Our agency equips public training and sheltered workshops and buys by open tender.
The workshops close small painted plastic housings by hand. We want a benchtop automatic screwdriving robot that one person can load and watch.

1. Quantity: 200 a year. Price aim: 6,000 euros each, ex works.
2. The operator loads one part while the machine drives screws into another. One screw takes 4 s at most, from pick-up to pick-up.
3. The bit covers a field 500 mm across, 300 mm deep and 100 mm high, at 600 mm/s level and 300 mm/s upright. It returns to a taught hole within 0.05 mm.
4. Each work place carries 5 kg. The upright axis carries 3 kg beyond its own moving parts.
5. First screw: ISO 7045 M3, PH1, zinc-plated or stainless, supplied loose. Torque can be set up to 1.5 N m. The bit withstands a push of 70 N. Changing to another screw size takes 15 minutes at most.
6. The first housing has a round back of 63 mm diameter. It must be held without marks.
7. Room on the bench: 750 mm wide, 800 mm deep and 900 mm high, with moving cables but without plugs. Mass: 70 kg at most, the limit of our lift table.
8. Supply: 220 V, 750 W at most; compressed air at 0.4 to 0.6 MPa from an 8 mm tube.
9. The emergency stop takes power from everything that moves, frees the held part and keeps the head from dropping. We guard the bench ourselves.
10. Dropped screws must not jam an axis.
11. Local technicians do the repairs. Wearing parts come in open standard sizes that several suppliers sell, and the electrics can be reached with the machine on its bench.
12. The maker is a small machine builder. Its mills take work up to 700 mm long, and tooling may cost 40,000 euros in all.

---

**Four seconds for a screw**

An M3 screw with 8 mm of thread needs 16 turns, which is 1 s at 1,000 rpm. About 3 s are left for fetching it. At 600 mm/s the head crosses from a central pick-up to either part in about 0.3 s. The upright moves add about 0.8 s and the pick-up pause perhaps 0.3 s. That makes about 2.7 s in all, provided that the screws wait near the middle and the depth axis moves at the same time.

**Move the tables, not the bridge**

Loading during driving needs two work places. A turntable would bring them round, but the bit would still need 300 mm of depth, so the machine would have four motors anyway. A moving bridge would carry its beam with rails and drive (about 6 kg) and a loaded head (about 9 kg) over the operator's hands.

I fix the bridge and give each part its own table with 300 mm of travel. A loaded table with nest and clamps is about 8 kg, so 85 N gives it 10 m/s². The tables stand 276 mm apart, and the screw presenter fits between them. Its pick-up point lies on the bit's own line, so X and Z alone reach it. No axis can correct its depth, so its screws pass through slots in its plate, and it stands between two adjustable stop bars.

**A bridge inside 750 mm**

Two guide blocks in line span 92.4 mm. With 500 mm of travel they need 592.4 mm of the 605 mm rails. The beam is therefore 620 mm long, and two 30 mm columns outside it make 680 mm.

The columns are hollow 6063, 92 mm deep and 510 mm long. Each weighs about 2.1 kg, where a solid bar would weigh 3.8 kg. At 85 N of X thrust the pair sways F·L³/(24·E·I) = 85·310³/(24·69,000·157,000) = 0.01 mm if both ends hold. If the beam joint gave no stiffness it would be 0.04 mm, so dowels and screws tie the beam to both columns. The sway is gone once the axis stands still.

**One belt drive, four times**

At 600 mm/s a screw of 10 mm lead would turn at 3,600 rpm, where a stepper has little torque left. A 20-tooth HTD 3M pulley moves 60 mm a turn and needs only 600 rpm. A 1.2 N m closed-loop motor gives 1.2/0.00955 ≈ 125 N, and about 85 N at speed. Its 1,000-line encoder resolves 60/4,000 = 0.015 mm.

A ball screw would suit the short Z axis, but it would bring its own bearings, nut and coupling. The price aim decides: all four axes share motor frame, pulley, idler, fork and tension block, so the shop makes 800 equal forks and blocks a year. The belt is open. Six teeth at each end lie in a milled anchor, under a plate that squeezes the belt 0.1 mm and then lands on a boss. One M4 hexagon bolt tensions it.

**Keeping the head up**

A belt lets the slide fall when power goes. The slide with its driver weighs 19.5 N, or 49 N with the extra 3 kg. The Z motor has a power-off brake of 1.3 N m, which holds 136 N at the belt. Two long tension springs help. Each has 195 coils of 0.8 mm wire, 8 mm across, and is 170 mm long with its hooks, where the slide leaves 175 mm at the top. Its rate is 81,500·0.8⁴/(8·7.2³·195) = 0.057 N/mm. With 2.5 N of initial tension in each, the pair lifts 6 N at the top and 17 N at the bottom, so the motor carries 43 N at most.

The worst push comes at the bottom: 70 N on the bit, 7 N from the nozzle and 17 N from the springs, less 19.5 N of weight, make 74.5 N. That is under the rated 85 N, so the push may last. Springs of 0.9 mm wire would lift 32 N there and make it 90 N.

**Picking up a screw that no magnet holds**

Stainless screws rule out a magnetic bit. A feeder that blows screws through a hose needs its own escapement and hose for each size, so I buy a rotary presenter for M1 to M5. Vacuum comes down a thin tube round the bit. At 0.6 bar, the tip's 3.4 mm bore holds 9.1 mm² × 0.06 N/mm² = 0.5 N, far above the screw's weight.

The tube slides back 14 mm against a light spring. The bought clutch driver floats 12 mm on its own rail and presses with 35 N at first touch and 43 N on a seated screw. A slot sensor reads the float and so the screw's height. Tube, tip and sleeve come off together for another screw size.

**Flat tables, soft clamps**

A motor beside each table would take width, and one inside would raise it. The Y modules are 26 mm high, with one 15 mm rail each, and their motors hang under the deck. The table tops lie 38 mm above it.

Each nest is milled from PA6, which is kind to painted plastic, with a 63 mm cradle. Two bought lever clamps of 25 mm bore hold the part. At 0.5 MPa the rod gives 245 N and the pad 245·17/51 = 82 N; at 0.4 MPa it is 65 N. Rubber pads, plain rectangles cut from 3 mm sheet, spread the force. The arms' cap screws are sunk 4.2 mm deep. On the arms' faces their heads would hang 1 mm lower than the pads and could touch the edge of a wide, flat-topped part.

**Sections instead of moulds**

At 200 a year, castings would need patterns and still be milled. Eleven aluminium sections make the frame, covers, carriages and posts. At an assumed 3,000 euros a die they take 33,000 euros. One crowned section covers both the beam and the Z unit.

The sections' rail seats carry 0.5 mm for milling and a shoulder to push against, and both seats of the beam are cut in one clamping. Brackets, tables and anchors are milled from 6061. Console and rear panel are 1.5 mm steel, cut and bent; the tray is 2 mm. The longest piece on the mills is the 668 mm beam cover.

**Stop, cables and the drawer**

The stop button drops a safety relay with four contacts. Two open contactors in series, which take the mains from the motor supply and the driver's controller. The third cuts the supply of the valves, the presenter and the fan, and the motion card reads it and drops the drives' enable; straight from the logic supply, presenter and fan would run on after a stop. The fourth vents the clamps and closes the Z brake.

All supplies, drives and valves sit on a tray that draws out to the rear, under the Y motors. The head's leads climb the left column and run through one chain on the beam. A small chain beside each table carries two air tubes and a sensor lead.

A swapped plug on the motion card could move the table being loaded. Coding pins therefore keep each plug out of every other socket of its length. Two pins among four poles give six patterns, but one among three gives only three, so six plugs have spare poles.

**Building and mending it**

Base and deck come first, then the Y modules and tables. The beam is built aside with its drive, then dowelled between the columns. Z unit, slide, presenter, console and drawer follow. Each belt is made up as a loop on the bench, where its clamp screws can be reached. Later, a spanner reaches the X tension bolt through the top of the left column, and a socket reaches the Z bolt through the bottom plate.

**Against the brief**

- Price: not costed; the parts list must be priced. The shared belt drive and the sections serve it.
- Loading during driving: met, with two tables.
- 4 s a screw: about 2.7 s worked out; to be tested.
- Field and speeds: met in travel, 500 × 300 × 100 mm at 600 and 300 mm/s. Over the presenter, in the middle, the bit goes no lower than the pick-up. Will the buyer accept that gap?
- 0.05 mm: to be tested. The bit stands about 160 mm ahead of X blocks only 47 mm apart, so play there grows 3.4 times and must stay under 0.05/3.4 = 0.015 mm. A longer guide would widen the machine, so preloaded blocks must be specified.
- 5 kg: met. With the 70 N push at the table's edge it puts 119 N · 82 mm = 10 N m on two blocks rated about 45 N m each. 3 kg: met, 43 N against the Z motor's 85 N.
- Torque: met, 0.05 to 1.5 N m at the clutch, but above 0.5 N m only for a moment. Push of 70 N: met, with 74.5 N at the Z motor against its rated 85 N. The bit, taken as 3 mm thick over all 152 mm between chuck and screw, buckles only at π²·206,000·3.98/152² = 350 N.
- Size change in 15 minutes: to be tested, and tips for sizes other than M3 must be drawn. No marks: to be tested.
- Room: met, 680 mm wide over the columns and about 725 mm with the X chain's loop out at the right, about 706 mm deep from the screen's lower edge to the air gauge and about 800 mm high over the cable arch with Z up.
- Mass: met, 56 kg estimated.
- Supply: met, 220 V with an 8 mm air port. The supplies give 350 + 75 + 90 = 515 W lasting, which leaves 235 W of the 750 W for losses. Hold and vacuum at 0.4 MPa are to be tested.
- Emergency stop: met for power, taken from the axes, the driver, the presenter and the fan, and for the head, with the brake's 136 N against 43 N. The clamps are vented. How far X and the tables coast and how soon the part is free must be measured.
- Dropped screws: missed so far. Covers close the modules from above, but their side slots are 6.5 mm high and an M3 head of 5.6 mm could enter. Brush strips must close them; their hold and drag are to be tested.
- Standard wearing parts: met for motors, rails, belts, bits and clamp pads; missed for the springs and the nozzle's small parts, which are made to drawing. The springs must be catalogue sizes; which ones keep the counter springs' 17 N, the float's 35 to 43 N and the nozzle's 7 N in the same room is to be worked out. Will the buyer take drawings for the nozzle's parts? Electrics: missed on a bench 800 mm deep. The drawer needs about 600 mm free behind the machine, and only 94 mm are left there; can the buyer clear the rest?
- Work length: met, 668 mm. Tooling: not shown. The 33,000 euros rest on an assumed die price and leave 7,000 for fixtures; die quotes must settle it.

Four more points stay open. The tip stops 36 mm above the table, so thin work needs a raised nest. The counter springs' hooks are their most stressed point and need a life test. Only its belt ties the Z slide to the brake; if it tears, the slide falls up to about 100 mm onto its buffer, so each service includes a look at that belt, and a catch on the slide itself must be added. The four drives are alike, and the leads at their ends rely on labels. A swap there could move the table being loaded, so after a repair each axis is first run alone, with hands off the tables. Coded plugs are needed there too.

Not yet in the model that follows:

- Holding up its release: slot brushes, catalogue springs, preloaded blocks, the slide's catch, coded drive plugs, tips for other screw sizes, the priced parts list, the die quotes, the open tests and the buyer's answers.

design.py (build123d, millimetres) builds the pieces and their assembly, and ends with product, the parts list, where each made piece names the folder of its shop programs. Part 1 of 4:

FILE: design.py
"""Desktop screwdriving robot: a fixed bridge with X and Z, two Y tables, one screw presenter."""
import math
from functools import cache

from build123d import *


# ---------------------------------------------------------------- sizes
# Base; z is counted from the top of the deck
FOOT_H, BASE_H, BASE_HALF, BASE_FRONT, BASE_REAR = 20, 106, 310, -418, 160
DECK_Z, DECK_T, SIDE_T, SIDE_WALL = FOOT_H + BASE_H, 8, 30, 2.5
INNER = BASE_HALF - SIDE_T
SLOT_Z, SLOT_OPEN, SLOT_WIDE, SLOT_DEEP = (-14, -88), 9, 14, 8.5  # T-slots for M6 nuts
MEMBER_W, MEMBER_H, MEMBER_Y, MEMBER_PITCH = 30, 15, (-403, -140, 145), 16
DECK_SCREW_X = (-181, -95, 95, 181)  # under the Y bodies
PORT_X, PORT_Z, CONSOLE_SCREW_Y, CONSOLE_SCREW_Z, CONSOLE_SCREW_D = 21, (-30, -72), -429, (-31, -71), 5
FOOT_D, FOOT_X, FOOT_Y, FOOT_STUD = 24, 274, (-370, 110), 6
LIP_W, LIP_T, GUIDE_W, GUIDE_T, TRAY_T, TRAY_PLAY = 12, 7, 5, 3, 2, 0.6  # the tray is a drawer in a groove of each base side
TRAY_FLANGE, TRAY_TAB_X, TRAY_TAB, TRAY_NUT_Z = 12, (-150, 0, 160), (50, 24), 15  # its tabs carry the rear panel
HARNESS_Y, HARNESS_Z, HARNESS_D, GROMMET_D = 46, -51, 26, 18  # way from the base into each column
SHEET, BEND_R = 1.5, 1.5
REAR_FLANGE, REAR_SCREW_Y, REAR_SCREW_Z = 146, 151, (-4, -30, -71, -101)
REAR_PLAY = 0.3  # under each flange of the rear panel, for its powder and its bends
REAR_HALF = BASE_HALF + REAR_PLAY
# Console; places on the slope are counted down from its upper edge
CONSOLE_KNEE, CONSOLE_FRONT, CONSOLE_SLOPE, CONSOLE_R = -432, -508, 45, 26.5
BLOCK_W, BLOCK_D, BLOCK_H, KEY_WAY = 26.5, 20, 60, (16, 9)
BUTTON_ROW, BUTTON_X, LAMP_X, STOP_X = 55, (-236, -178, -120, 109, 156, 203), (-292, 292), 249
BUTTON_D, LAMP_D, STOP_D = 19, 16, 22  # standard panel holes
SCREEN_ROW, SCREEN, SCREEN_CUT, SCREEN_HOLES = 57, (154, 96), (138, 80), (146, 87)
# Bridge; z is counted from the middle of the beam
COLUMN_T, COLUMN_W, COLUMN_BAR, COLUMN_WALL, COLUMN_BOLT_Y, COLUMN_CAP_Y = 30, 92, 18, 4, (10, 82), (4.5, 79)
COLUMN_WINDOWS = ((56, 73, -43, 17), (20, 51, -21, 21))  # ways into the beam for cables and for the X tensioner
COLUMN_DOWELS, BEAM_DOWELS = ((22, -30), (70, -72)), ((46, 41), (46, -41))  # 5 and 4 across; they set the bridge square
BEAM_Z, BEAM_HALF, BEAM_FRONT, BEAM_WALL, BEAM_FLOOR = 483, 47, 3, 3, 48
BEAM_UP = BEAM_Z - DECK_Z
BEAM_SHORT = ((39, 41), (53, 41), (39, -41))  # screws that bear on the column's inner wall
BEAM_LONG = ((86, 41), (86, -41))
END_BLOCK_T, END_BLOCK_SCREWS, X_BUFFERS, SENSOR_RECESS = 9.5, ((11, 40), (11, -40)), ((11, 25), (11, -25)), 3.5
BEAM_OUTLET, MOTOR_WINDOW = (-252, 71, 20), 64
COVER_W, COVER_EDGE, COVER_CROWN, COVER_SEAT, COVER_PITCH = 74, 5, 9, 5.5, 30
X_COVER_HALF, X_COVER_SCREW = 334, 327
X_TRAVEL, HEAD_X, X_MOTOR, X_IDLER, X_ANCHOR = 500, -6, 281.5, -288.5, -3
X_RAIL_Z, X_RAIL_L, X_CARRIAGE_W, X_CARRIAGE_T, X_FLAG = 25, 605, 76, 7, -2
# Belt drive of all four axes; heights are counted from the floor that the idler fork stands on
WEB, RIB_H, PILOT_DEPTH, LEAD_IN = 6, 18, 2, 0.3
MOTOR_SQ, MOTOR_HOLES, MOTOR_PILOT, MOTOR_SHAFT, MOTOR_L, BRAKE_L = 56.4, 47.14, 38.1, 8, 56, 15  # NEMA 23
TEETH, BELT_PITCH, BELT_W, BELT_LOW, BELT_BACK, TOOTH_H, PULLEY_R = 20, 3, 15, 5, 1.3, 1.17, 9.17  # HTD 3M
BELT_MID, PITCH_R = BELT_LOW + BELT_W / 2, TEETH * BELT_PITCH / 2 / math.pi
WHEEL_LOW, WHEEL_L, FLANGE_D, PULLEY_WAY = 3.5, 18, 22, 28
AXLE_D, AXLE_L, HUB_D, HUB_PLAY = 6, 24, 8.2, 0.1
PRESS, SLIP = 0.02, 0.02  # a dowel's seat is reamed that much under its size, its mating hole that much over
FORK_W, FORK_H, FORK_CHEEK, FORK_TOE, FORK_NOSE, FORK_THROAT, FORK_BACK, FORK_LOCK = 20, 25, 2.5, -26, -8, 12.5, 24, -18
FORK_SLOT, FORK_PLAY, TENSION_X, TENSION_T, TENSION_W, TENSION_H, TENSION_LEG, TENSION_FEET = (10.5, 4.5), 0.3, 30, 8, 36, 15, 11, (15.5, 14.2)
TENSION_BOLT_Z, SOCKET_WAY = 10, 13
ANCHOR_L, ANCHOR_T, ANCHOR_LOW, ANCHOR_TALL, ANCHOR_NECK, CLAMP_PLATE_T, CLAMP_PITCH = 43, 7, 21, 31, 25, 8, 7
CLAMPED_TEETH, GROOVE_W, GROOVE_DEEP, GROOVE_R, BELT_SQUEEZE = 6, 2, 1.2, 0.75, 0.1  # at each end of the belt
BOSS_HALF, BOSS_H, BOSS_L, BOSS_PLAY = 3.1, 6, 12.4, 0.2  # stands between the ends of the belt
FLAG_T, FLAG_REACH, SENSOR_PITCH, LEAD_D, BUFFER_D, BUFFER_H = 1, 45, 18, 6.6, 10, 12
SKIM, SHOULDER_W, SHOULDER_H = 0.5, 3, 2  # guide seats are milled from that much stock, each with a shoulder to push against
# Miniature rails: width, height, screw pitch, counterbore, then the block's width, top, length, hole pattern and thread depth
MGN12 = (12, 8, 25, 4.5, 27, 13, 45.4, (20, 20), 3.5)
MGN15 = (15, 10, 40, 4.5, 32, 16, 42.1, (20, 25), 4)
# Y modules; x is counted from a module's middle, z from the deck
Y_MIDDLE, Y_HALF, Y_FRONT, Y_REAR, Y_H, Y_FLOOR, Y_CAP_T = 138, 57, -414, 142, 26, 2, 3
Y_SLOT, Y_BODY_PORT, Y_COVER_PORT = (10.5, 17), (43, 5), (51.5, 21)
Y_TRAVEL, Y_AHEAD, TABLE_Y, Y_MOTOR, Y_IDLER, Y_BELT_X, Y_RAIL_X = 300, 5, -312, 100, -368, 19, -14
Y_RAIL_L, Y_RAIL_Y, Y_SENSOR, Y_BUFFER, Y_OVERRUN = 410, -167, 24, (-36, 16.5), 2
Y_STOP_L, Y_STOP_X, Y_STOP_Z, Y_STOP_SCREW = 28, (-42, -38.5, -22.5), (9.5, 22), (-28.5, 8)
Y_WINDOW, Y_SUNK = (0.5, 37.5, -411, -335), 2  # room for the tensioner
SADDLE_L, SADDLE_HALF, SADDLE_TOP, TABLE_T, TABLE_FRONT, TABLE_REAR, TABLE_ROW, TABLE_PITCH = 80, 68, 30, 8, -76, 70, 63, 16
# Fixture; counted from the middle of the table's top
NEST_HALF, NEST_FRONT, NEST_REAR, NEST_H, NEST_CORNER = 47, -92, 128, 47, 42
CRADLE_X, CRADLE_R, CRADLE_LOW, NEST_POCKET, NEST_FLOOR = 3, 31.5, 25, (-30, 70, 12, 60), 22
END_STOP, BEVEL = (20, 72, 13), 9.5
NEST_SLOT, NEST_SLOT_Z, NEST_SEAT = (-15.5, -4.5, -100, -68), 14, 12
NEST_SCREWS, NEST_DOWELS, NEST_WASHER = ((3, -50), (-10, 36), (25, 36)), ((-30, -20), (-38, 40)), (15, 5.3, 1.2)
INSERT_D, INSERT_L = 5, 8  # brass inserts M4 carry the clamps
REAR_CLAMP, REAR_CLAMP_TURN, CLAMP_LEDGE, FRONT_CLAMP = (-16, 96), -45, 20, (72, -56)
CLAMP_H, CLAMP_PIN, CLAMP_LINK, CLAMP_BASE_PIN = 46, 30, 17, 7
CLAMP_STROKE, CLAMP_RESERVE = 15, 2  # open to level, then on: the pads still press on a part that is 6 lower
MOUNT_T, ARM_X, ARM_W, ARM_Z, PAD_L, PAD_T = 8, (26, 80), 14, (16, 24), 24, 3
Y_CHAIN, Y_CHAIN_X, Y_CHAIN_START, Y_CHAIN_BEND, Y_CHAIN_END, Y_OUTLET = (15, 22), 106, 70, -391, -314, 108
CHAIN_WALL, CARRIER_Y, CARRIER_T, CARRIER_PITCH = 1.5, 8, 11, 34
# Z unit; x is counted from the head's middle, z from the middle of the beam
Z_HALF, Z_BACK, Z_LIP, Z_FRONT, Z_BOTTOM, Z_TOP, Z_END_T = 37, -11, -56, -70, -115, 238, 10
Z_FLOOR = Z_BACK - WEB
Z_TRAVEL, Z_ABOVE, SLIDE_Z, Z_MOTOR, Z_IDLER, Z_BELT_X, Z_RAIL_X, Z_ANCHOR = 100, 25, 110, 186, -66, 10, -17, -20
Z_RAIL_L, Z_RAIL_Z, Z_SENSOR, Z_BUFFER, Z_SPACERS, HOUSING_DOWEL_X = 210, 85, 153, (-7, -56.5), (85, 40), 17.5
Z_SIDE_POCKET, Z_SIDE_DEEP = (11.5, 19.5, -3, 23), 1.5
Z_SPARE_Y, Z_CARRIAGE_SPARES = -29, ((4, 20, -31), (3, 27, -6), (3, 27, 6))  # threads for an outside sensor and its flag
SPRING_X, SPRING_TOP_Y, SPRING_LOW, SPRING_D, SPRING_WIRE = 42, -21, (31, -82), 8, 0.8
X_CHAIN, X_CHAIN_Y, X_CHAIN_START, X_CHAIN_BEND, X_CHAIN_R, X_CHAIN_END = (23, 32), 51, -216, 188, 64, 18
HANGER_T, HANGER = 3, (-27, 72, -24, 70)
# Slide; counted from the face of the slide plate, level with the middle of the Z carriage
SLIDE_Y, SLIDE_T, SLIDE_HALF, SLIDE_NECK, SLIDE_STEP, SLIDE_LOW, Z_CARRIAGE_L = -88, 8, 47, 30, -88, -196, 80
SLIDE_ROWS, FLOAT_RAIL_L, FLOAT_RAIL_Z, FLOAT_BLOCK_Z, FLOAT_TRAVEL = (34, 8, -18, -44, -70), 188, -98, -111, 12
BIT_Y, BRACKET_HALF, BRACKET_T, BRACKET_LOW, BRACKET_TOP, BRACKET_NOSE, DRIVER_SCREWS = -50, 38, 8, -133, -95, -68, 60
BRACKET_BACK, LUG, LUG_Z, LUG_Y, ROD_X, STOP_SCREW_X = 9, (12, 34, -26), (-57, -45), -20.5, 18, 27.5
HEIGHT_X, HEIGHT_Z, HEIGHT_PIN_Z = 23.3, -95.5, -98  # the pin shades the beam from 1 to 4 of float
FLOAT_SPRING_D, FLOAT_WIRE = 8, 1.1
# Nozzle; z is counted from the underside of the slide plate
NOZZLE_ARM, NOZZLE_D, SPIGOT_D, NOZZLE_THREAD, NOZZLE_BORE, NOZZLE_TOP_BORE = (15, 10, 14), 20, 12, 14, 9, 7.5
NOZZLE_Z, SLEEVE_Z, PORT_LEVEL, NOZZLE_TRAVEL = (-24.5, -17, -10), (-29, -27), -5.5, FLOAT_TRAVEL + 2
TUBE_D, TUBE_WALL, TIP_Z, COLLAR_D, COLLAR_L, BIT_D = 6, 0.75, -122, 8.9, 4, 4
BUSH_D, BUSH_L, BUSH_PLAY, BIT_WAY, NOZZLE_ROOF = 10.4, 2, 0.1, 5.6, 2  # the bush only seals: it floats 0.8 each way with the bit
NOZZLE_BOSS, RAIL_PLAY = (16, 3.6), 0.05  # the bush's housing; two jaws as high locate the bracket on plate and rail
PORT_GROOVE_D, PORT_GROOVE_W = 11, 4.2  # leads the vacuum round the spigot and takes the set screw
TIP_D, TIP_L, TIP_SPIGOT, TIP_BORE, TIP_CUP = 7.5, 6, (4.4, 4), 3.4, (5.7, 2.6)  # the cup takes an ISO 7045 M3 head
TIP_LEAD, TIP_LEAD_ANGLE = 0.5, 30  # draws in a screw that stands aside
NOZZLE_SPRING_D, NOZZLE_WIRE = 7, 0.5
# Presenter; counted from the top of its plate
STAND_H, STAND_T, STAND, POST, POST_AT = 59, 10, (-70, 70, -190, 51), 20, ((-48, -170), (48, -170), (-48, -10), (48, -10))
FEEDER_HALF, FEEDER_Y, FEEDER_H, STOP_BAR, PRESENTER_OUTLET = 58, (-153, -80, 39), (73, 141), (116, 12, 10), (-2, 118)
GLAND_D, GLAND_L, GLAND_PITCH = 16, 14, 1.5
SETTING_SLOT = (4.5, 7.5)  # sets the pick-up notch on the bit's line, which no axis moves
# Electrics on the tray, clear of the two lanes in which the Y motors pass as it is drawn out
# Cased units: length, width, height, then the pitch and size of the threads in their bases
CASES = {"Motor supply": (215, 115, 30, (150, 50), 4), "Logic supply": (99, 97, 30, (55, 0), 3), "Driver controller": (120, 70, 45, (100, 50), 4)}
# Units that are screwed down through a base: length, width, height, the base's thickness and the pitch of its two holes
BASED = {"Stepper drive": (118, 75.5, 34, 3, 112), "Valve manifold": (75, 50, 55, 8, 65), "Vacuum ejector": (100, 20, 40, 8, 90), "Dump valve": (60, 22, 50, 8, 50)}
# Their middles and turns; the drives are Y1, Z, Y2 and X
UNIT_AT = {"Motor supply": [(-212, -5, 90)], "Logic supply": [(-30, -25, 90)], "Driver controller": [(231, -345, -90)],
           "Stepper drive": [(x, -195, -90) for x in (-212, -42, 62, 228)], "Valve manifold": [(72, -95, 0)], "Vacuum ejector": [(-30, -110, 0)], "Dump valve": [(80, -20, 0)]}
DIN_RAIL, DIN_RAIL_AT, DIN_RAIL_SCREWS = (150, 35, 7.5), (-200, -335), 130  # EN 60715
# Units on that rail: width, then places along it; their cases are DIN 43880
RAILED, RAIL_CASE = {"Safety relay": (35, [-52]), "Presenter converter": (17.5, [-24]), "Contactor": (18, [-4, 16]), "Mains terminals": (45, [49])}, (90, 45, 38, 58)
CARD, CARD_AT, CARD_T, CARD_LIFT, EARTH_AT = (180, 120), (19, -345), 1.6, 10, (-250, 122)
CARD_HOLES, CARD_PROPS = (170, 110), ((0, -42), (0, 42))  # posts at the corners and behind the rows of plugs
# Plugs of the motion card: place, turn and poles; only the stop's has five, so its lead fits nowhere else.
# Other sockets of one length have equally many coding pins, in each at other poles: one pin in two or three poles, two in four or six
CARD_PLUGS = {"Y1 drive": (-66, 51, 0, 6), "Z drive": (-44, 51, 0, 6), "Y2 drive": (-22, 51, 0, 6), "X drive": (0, 51, 0, 6),
              "Y1 home": (19, 51, 0, 3), "Y2 home": (34, 51, 0, 3), "X home": (49, 51, 0, 3), "head": (66, 51, 0, 4),
              "left part": (81, 32, 90, 4), "right part": (81, 16, 90, 4), "vacuum": (81, 0, 90, 4), "presenter": (81, -16, 90, 2), "stop": (81, -32, 90, 5),
              "right console": (62, -51, 0, 6), "left console": (38, -51, 0, 6), "driver": (16, -51, 0, 6), "screen": (-20, -51, 0, 6), "pendant": (-40, -51, 0, 4),
              "supply": (-81, -28, 90, 6), "fan": (-81, 6, 90, 2), "valves": (-81, 26, 90, 4)}
CLINCH_D, STANDOFF_D, STUD_D = 5.4, 4.2, 4  # holes for self-clinching nuts, standoffs and studs
REAR_EARTH, CONSOLE_EARTH, FRAME_EARTH_X, DECK_EARTH, SIDE_EARTH_Y, LUG_T = (-255, -76), (-456, -88), -256, (-181, 20), 15, 0.8
INLET_X, FAN_X, SOCKET_X, AIR_X, REAR_LEVEL = -215, 80, (-70, -30), 225, -58  # rear panel

# ---------------------------------------------------------------- features
UP, DOWN, LEFT, RIGHT, FRONT, REAR = (0, 0, 1), (0, 0, -1), (-1, 0, 0), (1, 0, 0), (0, -1, 0), (0, 1, 0)
CUT, BOTH = Mode.SUBTRACT, (-1, 1)
PITCH = {3: 0.5, 4: 0.7, 5: 0.8, 6: 1, 8: 1.25}
CLEAR = {3: 3.4, 4: 4.5, 5: 5.5, 6: 6.6}
HEAD_ROOM = {3: 6, 4: 8, 5: 10, 6: 11}
HOLE_TABLE = []  # every hole feature as it is made, for the drilling programs


def on(way, points):
    """Places on a face that looks along way."""
    return [Plane(origin=p, z_dir=way).location for p in points]


def within(frame, places):
    return [frame * p for p in places]


def sunk(places, depth):
    return [p * Pos(0, 0, -depth) for p in places]


def from_behind(places, thickness):
    return [p * Pos(0, 0, -thickness) * Rot(180, 0, 0) for p in places]


def grid(a, b):
    return [(i * a / 2, j * b / 2) for i in BOTH for j in BOTH]


def rect(x0, x1, y0, y1, mode=Mode.ADD, r=0):
    with Locations(((x0 + x1) / 2, (y0 + y1) / 2)):
        if r:
            RectangleRounded(abs(x1 - x0), abs(y1 - y0), r, mode=mode)
        else:
            Rectangle(abs(x1 - x0), abs(y1 - y0), mode=mode)


def block(x0, x1, y0, y1, z0, z1, mode=Mode.ADD):
    with Locations(((x0 + x1) / 2, (y0 + y1) / 2, (z0 + z1) / 2)):
        Box(abs(x1 - x0), abs(y1 - y0), abs(z1 - z0), mode=mode)


def pad(plane, x0, x1, y0, y1, r, height, mode=Mode.ADD):
    """A rounded rectangle, extruded from a plane."""
    with BuildSketch(plane) as outline:
        rect(x0, x1, y0, y1, r=r)
    extrude(outline.sketch, height, dir=plane.z_dir, mode=mode)


def prism(plane, points, height, mode=Mode.ADD):
    with BuildSketch(plane) as outline:
        Polygon(*points, align=None)
    extrude(outline.sketch, height, dir=plane.z_dir, mode=mode)


def peg(places, d, z0, z1, mode=Mode.ADD):
    with Locations(*sunk(places, -(z0 + z1) / 2)):
        Cylinder(d / 2, abs(z1 - z0), mode=mode)


def turned(profile):
    """A body of revolution about z from (diameter, z) points."""
    with BuildSketch(Plane.XZ) as half:
        Polygon(*[(d / 2, z) for d, z in profile], align=None)
    revolve(half.sketch, Axis.Z)


def hexagon(plane, across, height, mode=Mode.ADD):
    with BuildSketch(plane) as outline:
        RegularPolygon(across / 2, 6, major_radius=False)
    extrude(outline.sketch, height, dir=plane.z_dir, mode=mode)


def drill_point(places, d, depth):
    tip = d / 2 / math.tan(math.radians(59))
    with Locations(*sunk(places, depth + tip / 2)):
        Cone(0, d / 2, tip, mode=CUT)


def drilled(places, d, depth, blind=False, kind="drill"):
    HOLE_TABLE.extend(dict(at=p, kind=kind, d=d, depth=depth, blind=blind) for p in places)
    peg(places, d, -depth, 0, CUT)
    if blind:
        drill_point(places, d, depth)


def reamed(places, d, depth, blind=False):
    drilled(places, d, depth, blind, "ream")


def tapped(places, m, depth, blind=True, pitch=None):
    """A thread of that depth; a blind one is drilled three pitches deeper."""
    pitch = pitch or PITCH[m]
    HOLE_TABLE.extend(dict(at=p, kind="tap", d=m, depth=depth, blind=blind, pitch=pitch) for p in places)
    peg(places, m, -depth, 0, CUT)
    if blind:
        core = round(m - pitch, 1)
        peg(places, core, -depth - 3 * pitch, -depth, CUT)
        drill_point(places, core, depth + 3 * pitch)


def counterbored(places, m, depth, recess):
    drilled(places, CLEAR[m], depth)
    drilled(places, HEAD_ROOM[m], recess, kind="counterbore")


def countersunk(places, m, depth):
    drilled(places, CLEAR[m], depth)
    d = 2.24 * m + 0.04  # for ISO 10642
    HOLE_TABLE.extend(dict(at=p, kind="countersink", d=d, depth=d / 2, blind=False) for p in places)
    with Locations(*sunk(places, d / 4)):
        Cone(0, d / 2, d / 2, mode=CUT)


ORIGIN = [Location()]

# ---------------------------------------------------------------- screw patterns
def rail_holes(size, length):
    count = int((length - 10) // size[2]) + 1
    return on(UP, [((k - (count - 1) / 2) * size[2], 0, 0) for k in range(count)])


def rail_screws(size, length):
    return sunk(rail_holes(size, length), size[3] - size[1])


def block_holes(size, blocks=ORIGIN):
    return [b * p for b in blocks for p in on(UP, [(x, y, size[5]) for x, y in grid(*size[7])])]


def frame(origin, x, z):
    return Plane(origin=origin, x_dir=x, z_dir=z).location


# A drive has its origin on the floor under the pulley, x toward the idler and z away from the motor.
MOTOR_SCREWS = on(DOWN, [(x, y, -WEB) for x, y in grid(MOTOR_HOLES, MOTOR_HOLES)])
LOCK_SCREW = on(UP, [(FORK_LOCK, 0, 0)])
TENSION_SCREWS = on(UP, [(TENSION_FEET[0], s * TENSION_FEET[1], 0) for s in BOTH])
TENSION_BOLT = on(RIGHT, [(TENSION_X + TENSION_T, 0, TENSION_BOLT_Z)])
ANCHOR_BACK = PULLEY_R - ANCHOR_T
CLAMP_PLATE_AT = frame((0, PULLEY_R + BELT_BACK - BELT_SQUEEZE, BELT_MID), RIGHT, REAR)
BOSS_PROUD = BOSS_H - BELT_BACK + BELT_SQUEEZE
ANCHOR_SCREWS = on(UP, [(s * 8, ANCHOR_BACK + 2.9, 0) for s in BOTH])
SENSOR_SCREWS = on(UP, [(s * SENSOR_PITCH / 2, 0, 0) for s in BOTH])
FLAG_SCREWS = on(UP, [(0, s * CLAMP_PITCH / 2, 0) for s in BOTH])
FLAG_ON_ANCHOR = frame((0, ANCHOR_BACK, BELT_MID), LEFT, FRONT)

Y_DRIVE = frame((Y_BELT_X, Y_MOTOR, -Y_SUNK), FRONT, UP)
Y_SPAN, Y_REACH = Y_MOTOR - Y_IDLER, Y_MOTOR - TABLE_Y
Y_RAIL = frame((Y_RAIL_X, Y_RAIL_Y, Y_FLOOR), REAR, UP)
Y_BLOCKS = [frame((Y_RAIL_X, s * 22, Y_FLOOR), REAR, UP) for s in BOTH]
Y_ANCHOR = frame((Y_BELT_X, 0, -Y_SUNK), FRONT, UP)
Y_HOME = frame((Y_BELT_X + 0.5, Y_SENSOR, Y_FLOOR), FRONT, UP)
Y_LEAD_HOLE = Pos(Y_BELT_X + 5, Y_SENSOR + 22, 0)
Y_BODY_SCREWS = on(UP, [(s * 50.5, y, Y_FLOOR) for s in BOTH for y in (-380, -110, 115)])
Y_STOPS = [Pos(0, TABLE_Y + end + s * (SADDLE_L / 2 + Y_OVERRUN + BUFFER_H + Y_STOP_L / 2), 0) for s, end in zip(BOTH, (-Y_AHEAD, Y_TRAVEL - Y_AHEAD))]
Y_STOP_FACES = [p for s in BOTH for p in on((0, -s, 0), [(Y_BUFFER[0], -s * Y_STOP_L / 2, Y_BUFFER[1])])]
Y_STOP_SCREWS = on(UP, [(Y_STOP_SCREW[0], s * Y_STOP_SCREW[1], Y_FLOOR) for s in BOTH])
Y_STOP_HOLES = [stop * p for stop in Y_STOPS for p in Y_STOP_SCREWS]
Y_FLOOR_SCREWS = within(Y_RAIL, rail_holes(MGN15, Y_RAIL_L)) + Y_BODY_SCREWS + within(Y_HOME, SENSOR_SCREWS)
Y_CAP_HOLES = [(s * x, z) for s in BOTH for x, z in (Y_BODY_PORT, Y_COVER_PORT)]
TABLE_SCREWS = on(UP, [(x, y, 0) for x, y in grid(2 * TABLE_ROW, 4 * TABLE_PITCH)])
CLAMP_HOLES = on(UP, [(5 + x, y, 0) for x, y in grid(28, 28)])
MOUNT_SCREWS = on(UP, [(33.5, s * 19, 0) for s in BOTH])
ARM_SCREWS = on(DOWN, [(x, 0, ARM_Z[0]) for x in (32, 41)])
LEVER_THREADS = sunk(ARM_SCREWS, ARM_Z[1] - ARM_Z[0])
REAR_CLAMP_AT = Pos(*REAR_CLAMP, CLAMP_LEDGE + CLAMP_H) * Rot(0, 0, REAR_CLAMP_TURN)
FRONT_CLAMP_AT = [Pos(s * FRONT_CLAMP[0], FRONT_CLAMP[1], NEST_H) * Rot(0, 0, 90 + 90 * s) for s in BOTH]
NEST_INSERTS = sunk(within(REAR_CLAMP_AT, CLAMP_HOLES), CLAMP_H) + [clamp * p for clamp in FRONT_CLAMP_AT for p in MOUNT_SCREWS]
PART_SENSOR = Pos(sum(NEST_SLOT[:2]) / 2, NEST_FRONT + 13, NEST_SLOT_Z)
CARRIER_SCREWS = on(UP, [(TABLE_ROW - Y_CHAIN_X, s * TABLE_PITCH / 2, CARRIER_T) for s in BOTH])
CHAIN_END = [(s * 4, 0) for s in BOTH]  # the two holes of an end link, 7 from its end

X_DRIVE = frame((X_MOTOR, BEAM_FLOOR, 0), LEFT, FRONT)
X_SPAN, X_REACH = X_MOTOR - X_IDLER, X_MOTOR - HEAD_X - X_ANCHOR
X_RAILS = [frame((0, BEAM_FLOOR - RIB_H, s * X_RAIL_Z), RIGHT, FRONT) for s in BOTH]
X_BLOCKS = [rail * Pos(s * 23.5, 0, 0) for rail in X_RAILS for s in BOTH]
X_ANCHOR_AT = frame((X_ANCHOR, BEAM_FLOOR, 0), LEFT, FRONT)
X_FACE = BEAM_FLOOR - ANCHOR_TALL - X_CARRIAGE_T
X_FLAG_AT = frame((X_FLAG, X_FACE, 0), LEFT, FRONT)
X_HOME = frame((END_BLOCK_T - SENSOR_RECESS, X_FACE + 0.5, 0), UP, RIGHT)
HOUSING_SCREWS = on(FRONT, [(x, Z_FLOOR, s * 43) for x in (-5.5, 26) for s in BOTH])
HOUSING_DOWELS = on(FRONT, [(HOUSING_DOWEL_X, Z_BACK, s * 43) for s in BOTH])

Z_DRIVE = frame((Z_BELT_X, Z_FLOOR, Z_MOTOR), DOWN, FRONT)
Z_SPAN, Z_REACH = Z_MOTOR - Z_IDLER, Z_MOTOR - SLIDE_Z - Z_ANCHOR
Z_RAIL = frame((Z_RAIL_X, Z_FLOOR - RIB_H, Z_RAIL_Z), UP, FRONT)
Z_BLOCKS = [frame((Z_RAIL_X, Z_FLOOR - RIB_H - SLIDE_Y, s * 23), UP, FRONT) for s in BOTH]
Z_ANCHOR_AT = frame((Z_BELT_X, Z_FLOOR - SLIDE_Y, Z_ANCHOR), DOWN, FRONT)
Z_HOME = frame((Z_BELT_X + 0.5, Z_FLOOR, Z_SENSOR), DOWN, FRONT)
Z_SPACER_AT = on(UP, [(*Z_BUFFER, Z_BOTTOM + Z_END_T)]) + on(DOWN, [(*Z_BUFFER, Z_TOP - Z_END_T)])
Z_END_HOLES = [(s * (Z_HALF - WEB / 2), y) for s in BOTH for y in (-15, -48)]
Z_CARRIAGE_T = 17
HANGER_SCREWS = on(UP, [(s * 18, -17, 0) for s in BOTH])
SLIDE_SCREWS = on(FRONT, [(s * SPRING_X, 0, z) for z in SLIDE_ROWS for s in BOTH])  # the lower four stay free
FLOAT_RAIL = frame((0, 0, FLOAT_RAIL_Z), UP, FRONT)
FLOAT_BLOCK = frame((0, 0, FLOAT_BLOCK_Z), UP, FRONT)
FLOAT_HOLES = on(UP, [(k * MGN15[2], 0, 0) for k in range(-2, 3)])
LUG_SCREWS = on(REAR, [(x, SLIDE_T, sum(LUG_Z) / 2) for x in (17.5, 28.5)])
HEIGHT_SENSOR = frame((HEIGHT_X, 0, HEIGHT_Z), UP, FRONT)
HEIGHT_PIN = on(FRONT, [(HEIGHT_X, -MGN15[5] - BRACKET_BACK, HEIGHT_PIN_Z)])
NOZZLE_ARM_SCREWS = on(DOWN, [(s * 9, SLIDE_T / 2 - BIT_Y, 0) for s in BOTH])
LOW_POSTS = on(REAR, [(s * SPRING_X, SLIDE_T, SPRING_LOW[1]) for s in BOTH])
FLANGE_SCREWS = on(UP, [(s * DRIVER_SCREWS / 2, 0, 0) for s in BOTH])
DRIVER_AT = Pos(0, BIT_Y, BRACKET_LOW + BRACKET_T)

SLOPE = Plane(origin=(0, CONSOLE_KNEE, 0), x_dir=RIGHT, z_dir=(0, -math.sin(math.radians(CONSOLE_SLOPE)), math.cos(math.radians(CONSOLE_SLOPE))))
on_slope = lambda xs, row=BUTTON_ROW: [SLOPE.location * Pos(x, -row, 0) for x in xs]
SCREEN_SCREWS = on(DOWN, [(x, y, -SHEET) for x, y in grid(*SCREEN_HOLES)])
FEEDER_SCREWS = on(DOWN, [(x, y - 60, -STAND_T) for x, y in grid(60, 140)])
STOP_BAR_AT = [Pos(0, y, 0) for y in (FEEDER_Y[0] - STOP_BAR[1] / 2, FEEDER_Y[2] + STOP_BAR[1] / 2)]
STOP_BAR_SCREWS = on(UP, [(s * 25, 0, 0) for s in BOTH])
unit_at = lambda name: [Pos(x, y, TRAY_T) * Rot(0, 0, turn) for x, y, turn in UNIT_AT[name]]
DIN_RAIL_ON = Pos(*DIN_RAIL_AT, TRAY_T)
railed_at = lambda name: [DIN_RAIL_ON * Pos(0, y, DIN_RAIL[2]) for y in RAILED[name][1]]
case_threads = lambda name: on(DOWN, [(x, y, 0) for x, y in sorted(set(grid(*CASES[name][3])))])
two_holes = lambda pitch: [Pos(s * pitch / 2, 0, 0) for s in BOTH]
case_screws = lambda m: [unit * p for name in CASES if CASES[name][4] == m for unit in unit_at(name) for p in case_threads(name)]
base_screws = lambda thick: [unit * p for name in BASED if BASED[name][3] == thick for unit in unit_at(name) for p in two_holes(BASED[name][4])]
RAIL_FIXINGS = within(DIN_RAIL_ON * Rot(0, 0, 90), two_holes(DIN_RAIL_SCREWS))
TRAY_NUTS = base_screws(3) + base_screws(8) + RAIL_FIXINGS
CARD_POSTS = on(UP, [(CARD_AT[0] + x, CARD_AT[1] + y, 0) for x, y in (*grid(*CARD_HOLES), *CARD_PROPS)])
REAR_FACE = BASE_REAR + BEND_R + SHEET
TRAY_Z, TRAY_FRONT, TRAY_REAR = LIP_T - BASE_H, BASE_FRONT + 1, REAR_FACE - SHEET
TRAY_SCREWS = on(REAR, [(x, REAR_FACE, TRAY_Z + TRAY_NUT_Z) for x in TRAY_TAB_X])
on_rear = lambda x: frame((x, REAR_FACE, REAR_LEVEL), LEFT, REAR)
INLET_SCREWS = on(UP, [(s * 20, 0, 0) for s in BOTH])
SOCKET_SCREWS = on(UP, [(s * 12.5, 0, 0) for s in BOTH])  # D-sub shell size E
FAN_SCREWS = on(UP, [(x, y, 0) for x, y in grid(50, 50)])
AIR_SCREWS = on(UP, [(s * 20, 10, 0) for s in BOTH])
REAR_SCREWS = (within(on_rear(INLET_X), INLET_SCREWS) + within(on_rear(AIR_X), AIR_SCREWS)
               + [on_rear(x) * p for x in SOCKET_X for p in SOCKET_SCREWS])


def drive_holes(drive, span, blind=True):
    """The tapped holes that a motor and its tensioner need in a web."""
    tapped(within(drive, MOTOR_SCREWS), 4, 8.5 if blind else DECK_T, blind)
    tapped(within(drive * Pos(span, 0, 0), LOCK_SCREW + TENSION_SCREWS), 4, WEB, blind=False)


def motor_seat(drive):
    peg([drive], MOTOR_PILOT + 0.1, -WEB, PILOT_DEPTH - WEB, CUT)
    peg([drive], PULLEY_WAY, -WEB, 0, CUT)


# ---------------------------------------------------------------- base
def base_side_section():
    with BuildSketch() as section:
        rect(0, SIDE_T, -BASE_H, 0, r=1)
        rect(SIDE_WALL, SIDE_T - SIDE_WALL, SLOT_Z[1] + 9.5, SLOT_Z[0] - 9.5, CUT)
        rect(SLOT_DEEP + SIDE_WALL, SIDE_T - SIDE_WALL, SLOT_Z[1] - 6, SLOT_Z[0] - 5, CUT)
        rect(18.5, SIDE_T - SIDE_WALL, SLOT_Z[0] + 5, -SIDE_WALL, CUT, 1)
        for z in PORT_Z:
            rect(PORT_X - 5, SIDE_T, z - 5, z + 5)
            rect(0, 2 * SIDE_WALL, z - 5, z + 5)  # for the rear panel's screws
        for z in SLOT_Z:
            rect(0, SIDE_WALL, z - SLOT_OPEN / 2, z + SLOT_OPEN / 2, CUT)
            rect(SIDE_WALL, SLOT_DEEP, z - SLOT_WIDE / 2, z + SLOT_WIDE / 2, CUT)
        rect(12, 16, -4, 0, CUT)  # groove along the top
        rect(SIDE_T - 1, SIDE_T + LIP_W, -BASE_H, TRAY_Z)  # takes the feet, and the tray slides on it
        rect(SIDE_T - 1, SIDE_T + GUIDE_W, TRAY_Z + TRAY_T + TRAY_PLAY, TRAY_Z + TRAY_T + TRAY_PLAY + GUIDE_T)
    return section.sketch


def make_left_base_side():
    with BuildPart() as side:
        extrude(Plane.XZ.offset(-BASE_REAR) * base_side_section(), BASE_REAR - BASE_FRONT)
        drilled(on(LEFT, [(SLOT_DEEP, y + s * MEMBER_PITCH / 2, SLOT_Z[0]) for y in MEMBER_Y for s in BOTH]), CLEAR[5], SIDE_T - SLOT_DEEP)
        tapped(on(LEFT, [(0, REAR_SCREW_Y, z) for z in REAR_SCREW_Z[1:3]]), 3, 2 * SIDE_WALL, blind=False)
        tapped(on(LEFT, [(0, REAR_SCREW_Y, z) for z in REAR_SCREW_Z[::3]]), 3, 6)
        peg(on(LEFT, [(0, HARNESS_Y, HARNESS_Z)]), HARNESS_D, -SIDE_T, 0, CUT)
        tapped(on(FRONT, [(PORT_X, BASE_FRONT, z) for z in PORT_Z]), 5, 12)
        tapped(on(DOWN, [(BASE_HALF - FOOT_X, y, -BASE_H) for y in FOOT_Y]), 6, LIP_T, blind=False)
        tapped(on(RIGHT, [(SIDE_T, SIDE_EARTH_Y, PORT_Z[0])]), 4, 8)
        reamed(on(LEFT, [(0, y, z) for y, z in COLUMN_DOWELS]), 5 - PRESS, 2 * SIDE_WALL)
    return side.part


def make_right_base_side():
    return mirror(make_left_base_side(), Plane.YZ)


def make_cross_member():
    with BuildPart() as bar:
        block(-INNER, INNER, -MEMBER_W / 2, MEMBER_W / 2, -MEMBER_H, 0)
        drilled(on(DOWN, [(x, 0, -MEMBER_H) for x in DECK_SCREW_X]), CLEAR[5], MEMBER_H)
        tapped(on(DOWN, [(FRAME_EARTH_X, 0, -MEMBER_H)]), 4, 8)
        for s in BOTH:
            tapped(on((s, 0, 0), [(s * INNER, k * MEMBER_PITCH / 2, SLOT_Z[0] + DECK_T) for k in BOTH]), 5, 12)
    return bar.part


def make_deck():
    with BuildPart() as deck:
        block(0.3 - INNER, INNER - 0.3, BASE_FRONT, BASE_REAR + 1, -DECK_T, 0)
        tapped(on(UP, [(x, y, 0) for x in DECK_SCREW_X for y in MEMBER_Y]), 5, DECK_T, blind=False)
        tapped(on(UP, [(*DECK_EARTH, 0)]), 4, DECK_T, blind=False)
        for s in BOTH:
            module, chain = Pos(s * Y_MIDDLE, 0, 0), s * (Y_MIDDLE + Y_CHAIN_X)
            pad(Plane(module), *Y_WINDOW, 5.5, -Y_SUNK, CUT)
            peg([module * Y_DRIVE], MOTOR_PILOT + 0.1, -WEB, Y_SUNK, CUT)
            tapped(from_behind(within(module * Y_DRIVE, MOTOR_SCREWS), DECK_T), 4, DECK_T, blind=False)
            tapped(within(module * Y_DRIVE * Pos(Y_SPAN, 0, 0), LOCK_SCREW + TENSION_SCREWS), 4, WEB, blind=False)
            tapped(sunk(within(module, Y_FLOOR_SCREWS), Y_FLOOR), 3, DECK_T, blind=False)
            tapped(sunk(within(module, Y_STOP_HOLES), Y_FLOOR), 4, DECK_T, blind=False)
            tapped(on(UP, [(chain + x, Y_CHAIN_START - 7, 0) for x, _ in CHAIN_END]), 3, DECK_T, blind=False)
            drilled([module * Y_LEAD_HOLE], LEAD_D, DECK_T)
            peg([Pos(chain, Y_OUTLET, 0)], GROMMET_D, -DECK_T, 0, CUT)
        peg([Pos(*PRESENTER_OUTLET, 0)], GLAND_D + 0.3, -DECK_T, 0, CUT)
        drilled(on(UP, [(HEAD_X + x, y, 0) for x, y in POST_AT]), CLEAR[5], DECK_T)
    return deck.part


TRAY_HALF, TRAY_FLAT, FLANGE_HALF = INNER - TRAY_PLAY, (TRAY_FRONT + 2 * TRAY_T, TRAY_REAR - 2 * TRAY_T), INNER - GUIDE_W - 3


def tray_floor():
    with BuildSketch() as floor:
        rect(-TRAY_HALF, TRAY_HALF, *TRAY_FLAT)
        chamfer(floor.vertices().group_by(Axis.Y)[0], 3)
        with Locations(*[(s * Y_MIDDLE + Y_BELT_X, -310) for s in BOTH]), GridLocations(0, 12, 1, 14):  # air inlets
            SlotOverall(44, 4, mode=CUT)
        for places, d in ((TRAY_NUTS, CLINCH_D), (case_screws(4), CLEAR[4]), (case_screws(3), CLEAR[3]), (CARD_POSTS, STANDOFF_D), ([Pos(*EARTH_AT)], STUD_D)):
            with Locations(*[(p.position.X, p.position.Y) for p in places]):
                Circle(d / 2, mode=CUT)
    return floor.sketch


def tray_flange(x0, x1, y, way, height):
    """Bent up from the edge of the floor, with a radius of one thickness."""
    with BuildSketch(Plane.XZ.offset(-y)) as root:
        rect(x0, x1, 0, TRAY_T)
    revolve(root.sketch, Axis((0, y, 2 * TRAY_T), (way, 0, 0)), 90)
    block(x0, x1, y + way * TRAY_T, y + way * 2 * TRAY_T, 2 * TRAY_T, height)


def make_tray():
    with BuildPart() as tray:
        extrude(tray_floor(), TRAY_T)
        tray_flange(-FLANGE_HALF, FLANGE_HALF, TRAY_FLAT[0], -1, TRAY_FLANGE)
        for x in TRAY_TAB_X:
            tray_flange(x - TRAY_TAB[0] / 2, x + TRAY_TAB[0] / 2, TRAY_FLAT[1], 1, TRAY_TAB[1])
        peg(on(REAR, [(x, TRAY_REAR, TRAY_NUT_Z) for x in TRAY_TAB_X]), CLINCH_D, -TRAY_T, 0, CUT)
    return tray.part


def rear_openings():
    """What is cut out of the rear panel, seen from the front."""
    with BuildSketch() as cuts:
        with Locations((INLET_X, REAR_LEVEL)):
            RectangleRounded(28, 48, 2)
        with Locations(*[(x, REAR_LEVEL) for x in SOCKET_X]):
            RectangleRounded(18, 11, 2)
        with Locations((AIR_X - 38, REAR_LEVEL + 10)):
            Circle(7)
        with Locations(*[(p.position.X, p.position.Z) for p in REAR_SCREWS + within(on_rear(FAN_X), FAN_SCREWS)]):
            Circle(CLEAR[3] / 2)
        with Locations(*[(p.position.X, p.position.Z) for p in TRAY_SCREWS]):
            Circle(2.5)
        with Locations(REAR_EARTH):
            Circle(STUD_D / 2)
        for k in range(-3, 4):
            with Locations((FAN_X + 7 * k, REAR_LEVEL)):
                SlotOverall(round(2 * math.sqrt(27 ** 2 - (7 * k) ** 2)), 4, rotation=90)
    return cuts.sketch


def make_rear_panel():
    with BuildPart() as panel:
        with BuildSketch(Plane.XY.offset(-BASE_H)):
            rect(-REAR_HALF - SHEET, REAR_HALF + SHEET, REAR_FLANGE - 10, REAR_FACE, r=BEND_R + SHEET)
            rect(-REAR_HALF, REAR_HALF, REAR_FLANGE - 20, REAR_FACE - SHEET, CUT, BEND_R)
            rect(-2 * BASE_HALF, 2 * BASE_HALF, 0, REAR_FLANGE, CUT)
        extrude(amount=BASE_H)
        extrude(Plane.XZ.offset(-REAR_FACE) * rear_openings(), SHEET, mode=CUT)
        for s in BOTH:
            drilled(on((s, 0, 0), [(s * (REAR_HALF + SHEET), REAR_SCREW_Y, z) for z in REAR_SCREW_Z]), 3.8, SHEET)
    return panel.part


def make_console_block():
    middle = sum(PORT_Z) / 2
    with BuildPart() as part:
        block(0, BLOCK_W, -BLOCK_D, 0, -BLOCK_H / 2, BLOCK_H / 2)
        counterbored(on(FRONT, [(PORT_X - SHEET, -BLOCK_D, z - middle) for z in PORT_Z]), 5, BLOCK_D, 9)
        tapped(on(LEFT, [(0, CONSOLE_SCREW_Y - BASE_FRONT, z - middle) for z in CONSOLE_SCREW_Z]), 4, 8)
    return part.part


def under_panel(y):
    """Height of the console panel's underside."""
    a = math.radians(CONSOLE_SLOPE)
    return min(-SHEET, (y - CONSOLE_KNEE) * math.tan(a) - SHEET / math.cos(a))


def skirt_side():
    """Upper edge of the console's side, as (y, z) from the base to the round corner."""
    knee, corner = CONSOLE_KNEE + SHEET * math.tan(math.radians(CONSOLE_SLOPE / 2)), CONSOLE_FRONT + CONSOLE_R
    return [(BASE_FRONT, -SHEET), (knee + 0.7, -SHEET), (knee - 0.5, under_panel(knee - 0.5)), (corner, under_panel(corner))]


def skirt_corner(angle):
    return under_panel(CONSOLE_FRONT + CONSOLE_R * (1 - math.sin(math.radians(angle))))


def make_console_skirt():
    cx, cy = BASE_HALF - CONSOLE_R, CONSOLE_FRONT + CONSOLE_R
    with BuildPart() as skirt:
        with BuildSketch(Plane.XY.offset(-BASE_H)):  # rolled corner
            with Locations((cx, cy)):
                Circle(CONSOLE_R)
                Circle(CONSOLE_R - SHEET, mode=CUT)
            rect(cx, BASE_HALF + 1, CONSOLE_FRONT - 1, cy, Mode.INTERSECT)
        extrude(amount=BASE_H)
        for angle in range(-10, 101, 10):  # its upper edge follows the slope
            turn = math.radians(angle)
            with BuildSketch(Plane(origin=(cx, cy, 0), x_dir=(math.cos(turn), -math.sin(turn), 0), z_dir=(-math.sin(turn), -math.cos(turn), 0))):
                rect(CONSOLE_R - 4, CONSOLE_R + 2, skirt_corner(angle), 5)
        loft(mode=CUT)
        prism(Plane.YZ.offset(BASE_HALF - SHEET), [(BASE_FRONT, -BASE_H), *skirt_side(), (cy, -BASE_H)], SHEET)
        block(0, cx, CONSOLE_FRONT, CONSOLE_FRONT + SHEET, -BASE_H, skirt_corner(90))
        peg(on(RIGHT, [(BASE_HALF, CONSOLE_SCREW_Y, z) for z in CONSOLE_SCREW_Z]), CONSOLE_SCREW_D, -SHEET, 0, CUT)
        mirror(about=Plane.YZ)
        peg(on(RIGHT, [(BASE_HALF, *CONSOLE_EARTH)]), STUD_D, -SHEET, 0, CUT)
    return skirt.part


def make_console_floor():
    lowest = (SLOPE.location * Pos(0, -SCREEN_ROW - SCREEN_HOLES[1] / 2, 0)).position
    with BuildPart() as floor:
        with BuildSketch(Plane.XY.offset(-BASE_H)) as plan:
            rect(SHEET - BASE_HALF, BASE_HALF - SHEET, CONSOLE_FRONT + SHEET, BASE_FRONT - 0.5)
            fillet(plan.vertices().group_by(Axis.Y)[0], CONSOLE_R - SHEET)
            # ways for a key to the screen's lower screws
            with Locations(*[(s * SCREEN_HOLES[0] / 2, lowest.Y + (lowest.Z + BASE_H) * math.tan(math.radians(CONSOLE_SLOPE))) for s in BOTH]):
                SlotOverall(*KEY_WAY, rotation=90, mode=CUT)
        extrude(amount=SHEET)
    return floor.part


PANEL_TANGENT = (BEND_R + SHEET) * math.tan(math.radians(CONSOLE_SLOPE / 2))


def console_face():
    """The sloping part of the console panel, in the slope's plane."""
    a = math.radians(CONSOLE_SLOPE)
    length = (CONSOLE_KNEE - CONSOLE_FRONT) / math.cos(a) + SHEET * math.tan(a)
    corner = CONSOLE_R / math.cos(a)
    with BuildSketch() as face:
        rect(-BASE_HALF, BASE_HALF, corner - length, -PANEL_TANGENT)
        rect(CONSOLE_R - BASE_HALF, BASE_HALF - CONSOLE_R, -length, -PANEL_TANGENT)
        with Locations(*[(s * (BASE_HALF - CONSOLE_R), corner - length) for s in BOTH]):
            Ellipse(CONSOLE_R, corner)
        for xs, d in ((BUTTON_X, BUTTON_D), (LAMP_X, LAMP_D), ((STOP_X,), STOP_D)):
            with Locations(*[(x, -BUTTON_ROW) for x in xs]):
                Circle(d / 2 + 0.15, mode=CUT)
        with Locations((0, -SCREEN_ROW)):
            RectangleRounded(*SCREEN_CUT, 2, mode=CUT)
            with Locations(*grid(*SCREEN_HOLES)):
                Circle(CLEAR[3] / 2, mode=CUT)
    return face.sketch


def make_console_panel():
    start = CONSOLE_KNEE + PANEL_TANGENT
    with BuildPart() as panel:
        block(-BASE_HALF, BASE_HALF, start, BASE_FRONT, -SHEET, 0)
        with BuildSketch(Plane.XZ.offset(-start)):
            rect(-BASE_HALF, BASE_HALF, -SHEET, 0)
        revolve(axis=Axis((0, start, -SHEET - BEND_R), RIGHT), revolution_arc=CONSOLE_SLOPE)
        extrude(SLOPE * console_face(), SHEET, dir=-SLOPE.z_dir)
    return panel.part

# ---------------------------------------------------------------- bridge
def column_section():
    with BuildSketch() as section:
        rect(-COLUMN_T, 0, 0, COLUMN_W, r=1)
        rect(COLUMN_WALL - COLUMN_T, -COLUMN_WALL, COLUMN_BAR, COLUMN_W - COLUMN_BAR, CUT, 1)
        for y in (16, COLUMN_W - 16):  # grooves in the inner face
            rect(-1.5, 0, y - 1.5, y + 1.5, CUT)
    return section.sketch


def make_left_column():
    outer = lambda points, up=0: on(LEFT, [(-COLUMN_T, y, z + up) for y, z in points])
    with BuildPart() as column:
        extrude(Plane.XY.offset(-BASE_H) * column_section(), BASE_H + BEAM_UP + BEAM_HALF)
        counterbored(outer([(y, z) for y in COLUMN_BOLT_Y for z in SLOT_Z]), 6, COLUMN_T, 7)
        counterbored(outer(BEAM_LONG + END_BLOCK_SCREWS, BEAM_UP), 4, COLUMN_T, 7)
        drilled(outer(BEAM_SHORT, BEAM_UP), HEAD_ROOM[4], COLUMN_WALL)
        drilled(on(RIGHT, [(0, y, z + BEAM_UP) for y, z in BEAM_SHORT]), CLEAR[4], COLUMN_WALL)
        tapped(outer([(COLUMN_W / 2, 118), (COLUMN_W / 2, 291)]), 4, COLUMN_WALL, blind=False)  # for a pendant's hook
        tapped(outer([(COLUMN_W - 4, 4), (COLUMN_W - 4, -68)]), 4, 8)
        tapped(on(RIGHT, [(0, COLUMN_W / 2 + y, 259 + z) for y, z in grid(42, 38)]), 5, COLUMN_WALL, blind=False)
        peg(on(RIGHT, [(0, HARNESS_Y, HARNESS_Z)]), HARNESS_D, -COLUMN_WALL, 0, CUT)
        for window in COLUMN_WINDOWS:  # with the cap off, a spanner reaches the X tension bolt in the column's hollow
            pad(Plane.YZ.shift_origin((0, 0, BEAM_UP)), *window, 6, -COLUMN_WALL, CUT)
        reamed(on(RIGHT, [(0, y, z) for y, z in COLUMN_DOWELS]), 5 + SLIP, COLUMN_WALL)
        reamed(on(RIGHT, [(0, y, z + BEAM_UP) for y, z in BEAM_DOWELS]), 4 + SLIP, COLUMN_WALL)
        tapped(on(FRONT, [(BASE_HALF - X_COVER_SCREW, 0, BEAM_UP + s * COVER_PITCH / 2) for s in BOTH]), 4, 8)
        tapped(on(UP, [(-COLUMN_T / 2, y, BEAM_UP + BEAM_HALF) for y in COLUMN_CAP_Y]), 3, 6)
    return column.part


def make_right_column():
    return mirror(make_left_column(), Plane.YZ)


def make_column_cap():
    with BuildPart() as cap:
        with BuildSketch():
            rect(-COLUMN_T / 2, COLUMN_T / 2, 0, COLUMN_W, r=1)
            with Locations(*[(0, y) for y in COLUMN_CAP_Y]):
                Circle(CLEAR[3] / 2, mode=CUT)
        extrude(amount=SHEET)
    return cap.part


X_SEAT, X_SHOULDER = BEAM_FLOOR - RIB_H, X_RAIL_Z + MGN12[0] / 2


def beam_section():
    inside = BEAM_HALF - BEAM_WALL
    with BuildSketch() as section:
        rect(BEAM_FRONT, COLUMN_W, -BEAM_HALF, BEAM_HALF, r=1)
        rect(0, BEAM_FLOOR, -inside, inside, CUT)
        rect(BEAM_FLOOR + WEB, COLUMN_W - BEAM_WALL, -inside, inside, CUT)
        for s in BOTH:  # rail seats and screw ports
            rect(X_SEAT - SKIM, BEAM_FLOOR, s * (X_SHOULDER - MGN12[0]), s * X_SHOULDER)
            rect(X_SEAT - SHOULDER_H, BEAM_FLOOR, s * (X_SHOULDER - SKIM), s * (X_SHOULDER + SHOULDER_W))
            rect(35, 60, s * 37, s * inside)
            rect(82, COLUMN_W - BEAM_WALL, s * 37, s * inside)
    return section.sketch


def make_beam():
    with BuildPart() as beam:
        extrude(Plane.YZ.offset(-BASE_HALF) * beam_section(), 2 * BASE_HALF)
        block(-BASE_HALF, BASE_HALF, BEAM_FRONT, X_SEAT, -X_SHOULDER, X_SHOULDER, CUT)  # both rail seats, in one clamping
        tapped([rail * p for rail in X_RAILS for p in rail_holes(MGN12, X_RAIL_L)], 3, 6)
        pad(Plane.XZ.offset(-COLUMN_W), X_MOTOR - MOTOR_WINDOW / 2, BASE_HALF + 10, -MOTOR_WINDOW / 2, MOTOR_WINDOW / 2, 6, BEAM_WALL, CUT)
        motor_seat(X_DRIVE)
        drive_holes(X_DRIVE, X_SPAN)
        peg([Pos(*BEAM_OUTLET[:2], BEAM_HALF)], BEAM_OUTLET[2], -BEAM_WALL, 0, CUT)
        tapped(on(UP, [(X_CHAIN_START + 7, X_CHAIN_Y + y, BEAM_HALF) for y, _ in CHAIN_END]), 3, 5.5)
        for s in BOTH:
            tapped(on((s, 0, 0), [(s * BASE_HALF, y, z) for y, z in BEAM_SHORT + BEAM_LONG]), 4, 10)
            reamed(on((s, 0, 0), [(s * BASE_HALF, y, z) for y, z in BEAM_DOWELS]), 4 - PRESS, 8, blind=True)
    return beam.part


def make_beam_end_block():  # the same at both ends
    with BuildPart() as part:
        block(0, END_BLOCK_T, BEAM_FRONT, 19, -43.5, 43.5)
        tapped(on(RIGHT, [(END_BLOCK_T, y, z) for y, z in END_BLOCK_SCREWS + X_BUFFERS]), 4, END_BLOCK_T, blind=False)
        block(END_BLOCK_T - SENSOR_RECESS, END_BLOCK_T, 0, 20, -13.5, 13.5, CUT)  # keeps the sensor behind the squeezed buffer
        tapped(within(X_HOME, SENSOR_SCREWS), 3, END_BLOCK_T - SENSOR_RECESS, blind=False)
    return part.part


def cover_section():
    half = COVER_W / 2
    with BuildSketch() as section:
        with BuildLine():
            ThreePointArc((-half, COVER_EDGE), (0, COVER_CROWN), (half, COVER_EDGE))
            Polyline((half, COVER_EDGE), (half, 0), (half - 2, 0), (half - 2, COVER_EDGE - 1.6))
            ThreePointArc((half - 2, COVER_EDGE - 1.6), (0, COVER_CROWN - 2), (2 - half, COVER_EDGE - 1.6))
            Polyline((2 - half, COVER_EDGE - 1.6), (2 - half, 0), (-half, 0), (-half, COVER_EDGE))
        make_face()
        for s in BOTH:  # ribs under the screws
            rect(s * COVER_PITCH / 2 - 5, s * COVER_PITCH / 2 + 5, 0, COVER_CROWN - 2)
    return section.sketch


def cover_screws(reach):
    return on(UP, [(x, y, COVER_CROWN) for x, y in grid(2 * reach, COVER_PITCH)])


def crowned_cover(half, reach):
    with BuildPart() as cover:
        extrude(Plane.YZ.offset(-half) * cover_section(), 2 * half)
        counterbored(cover_screws(reach), 4, COVER_CROWN, COVER_CROWN - COVER_SEAT)
    return cover.part


def make_beam_cover():
    return crowned_cover(X_COVER_HALF, X_COVER_SCREW)


X_BLOCK_SEAT, X_BLOCK_SHOULDER = X_FACE + X_CARRIAGE_T, -X_RAIL_Z - MGN12[4] / 2


def x_carriage_section():
    with BuildSketch() as section:
        rect(X_FACE, X_BLOCK_SEAT + SKIM, -43, 43)
        rect(X_FACE, X_BLOCK_SEAT + SHOULDER_H, -43, X_BLOCK_SHOULDER + SKIM)  # for the lower blocks; the upper ones find their place
        for s in BOTH:  # arms pass over and under the cover
            rect(Z_BACK - SKIM, X_FACE, s * 38, s * 43)
            rect(Z_BACK - SKIM, BEAM_FRONT - 1, s * 38, s * 48)
    return section.sketch


def make_x_carriage():
    with BuildPart() as carriage:
        extrude(Plane.YZ.offset(-X_CARRIAGE_W / 2) * x_carriage_section(), X_CARRIAGE_W)
        block(-X_CARRIAGE_W, X_CARRIAGE_W, X_BLOCK_SEAT, BEAM_FLOOR, X_BLOCK_SHOULDER, 50, CUT)  # seat of the blocks
        block(-X_CARRIAGE_W, X_CARRIAGE_W, Z_BACK - SKIM, Z_BACK, -50, 50, CUT)  # seat of the Z housing
        drilled(from_behind(block_holes(MGN12, X_BLOCKS), 0), CLEAR[3], X_CARRIAGE_T)
        countersunk(sunk(within(X_ANCHOR_AT, ANCHOR_SCREWS), -ANCHOR_TALL - X_CARRIAGE_T), 3, X_CARRIAGE_T)
        reamed(HOUSING_DOWELS, 4 - PRESS, 6, blind=True)
        tapped(from_behind(within(X_FLAG_AT, FLAG_SCREWS), X_CARRIAGE_T), 3, X_CARRIAGE_T, blind=False)
        tapped(sunk(HOUSING_SCREWS, WEB), 4, 8)
    return carriage.part


# ---------------------------------------------------------------- belt drive
def make_idler_fork():
    with BuildPart() as fork:
        block(FORK_NOSE, FORK_BACK, -FORK_W / 2, FORK_W / 2, 0, FORK_H)
        pad(Plane.XZ.offset(-FORK_W / 2), FORK_TOE, FORK_THROAT, FORK_CHEEK, FORK_H - FORK_CHEEK, 3.3, FORK_W, CUT)
        block(FORK_TOE, FORK_NOSE, -FORK_W / 2, FORK_W / 2, 0, FORK_CHEEK)
        with BuildSketch(), Locations((FORK_LOCK, 0)):
            SlotOverall(*FORK_SLOT)
        extrude(amount=FORK_CHEEK, mode=CUT)
        reamed(on(DOWN, [(0, 0, 0)]), AXLE_D - PRESS, FORK_H)
        tapped(sunk(TENSION_BOLT, TENSION_X + TENSION_T - FORK_BACK), 4, FORK_BACK - FORK_THROAT, blind=False)
    return fork.part


def make_tension_block():
    """Straddles the fork and guides it; a hexagon bolt draws the fork toward its bridge."""
    inside = FORK_W / 2 + FORK_PLAY
    with BuildPart() as part:
        block(TENSION_LEG, TENSION_X + TENSION_T, -TENSION_W / 2, TENSION_W / 2, 0, TENSION_H)
        pad(Plane.XY, 0, TENSION_X, -inside, inside, 2.8, TENSION_H, CUT)
        drilled(TENSION_BOLT, CLEAR[4], TENSION_T)
        drilled(sunk(TENSION_SCREWS, -TENSION_H), CLEAR[4], TENSION_H)
    return part.part
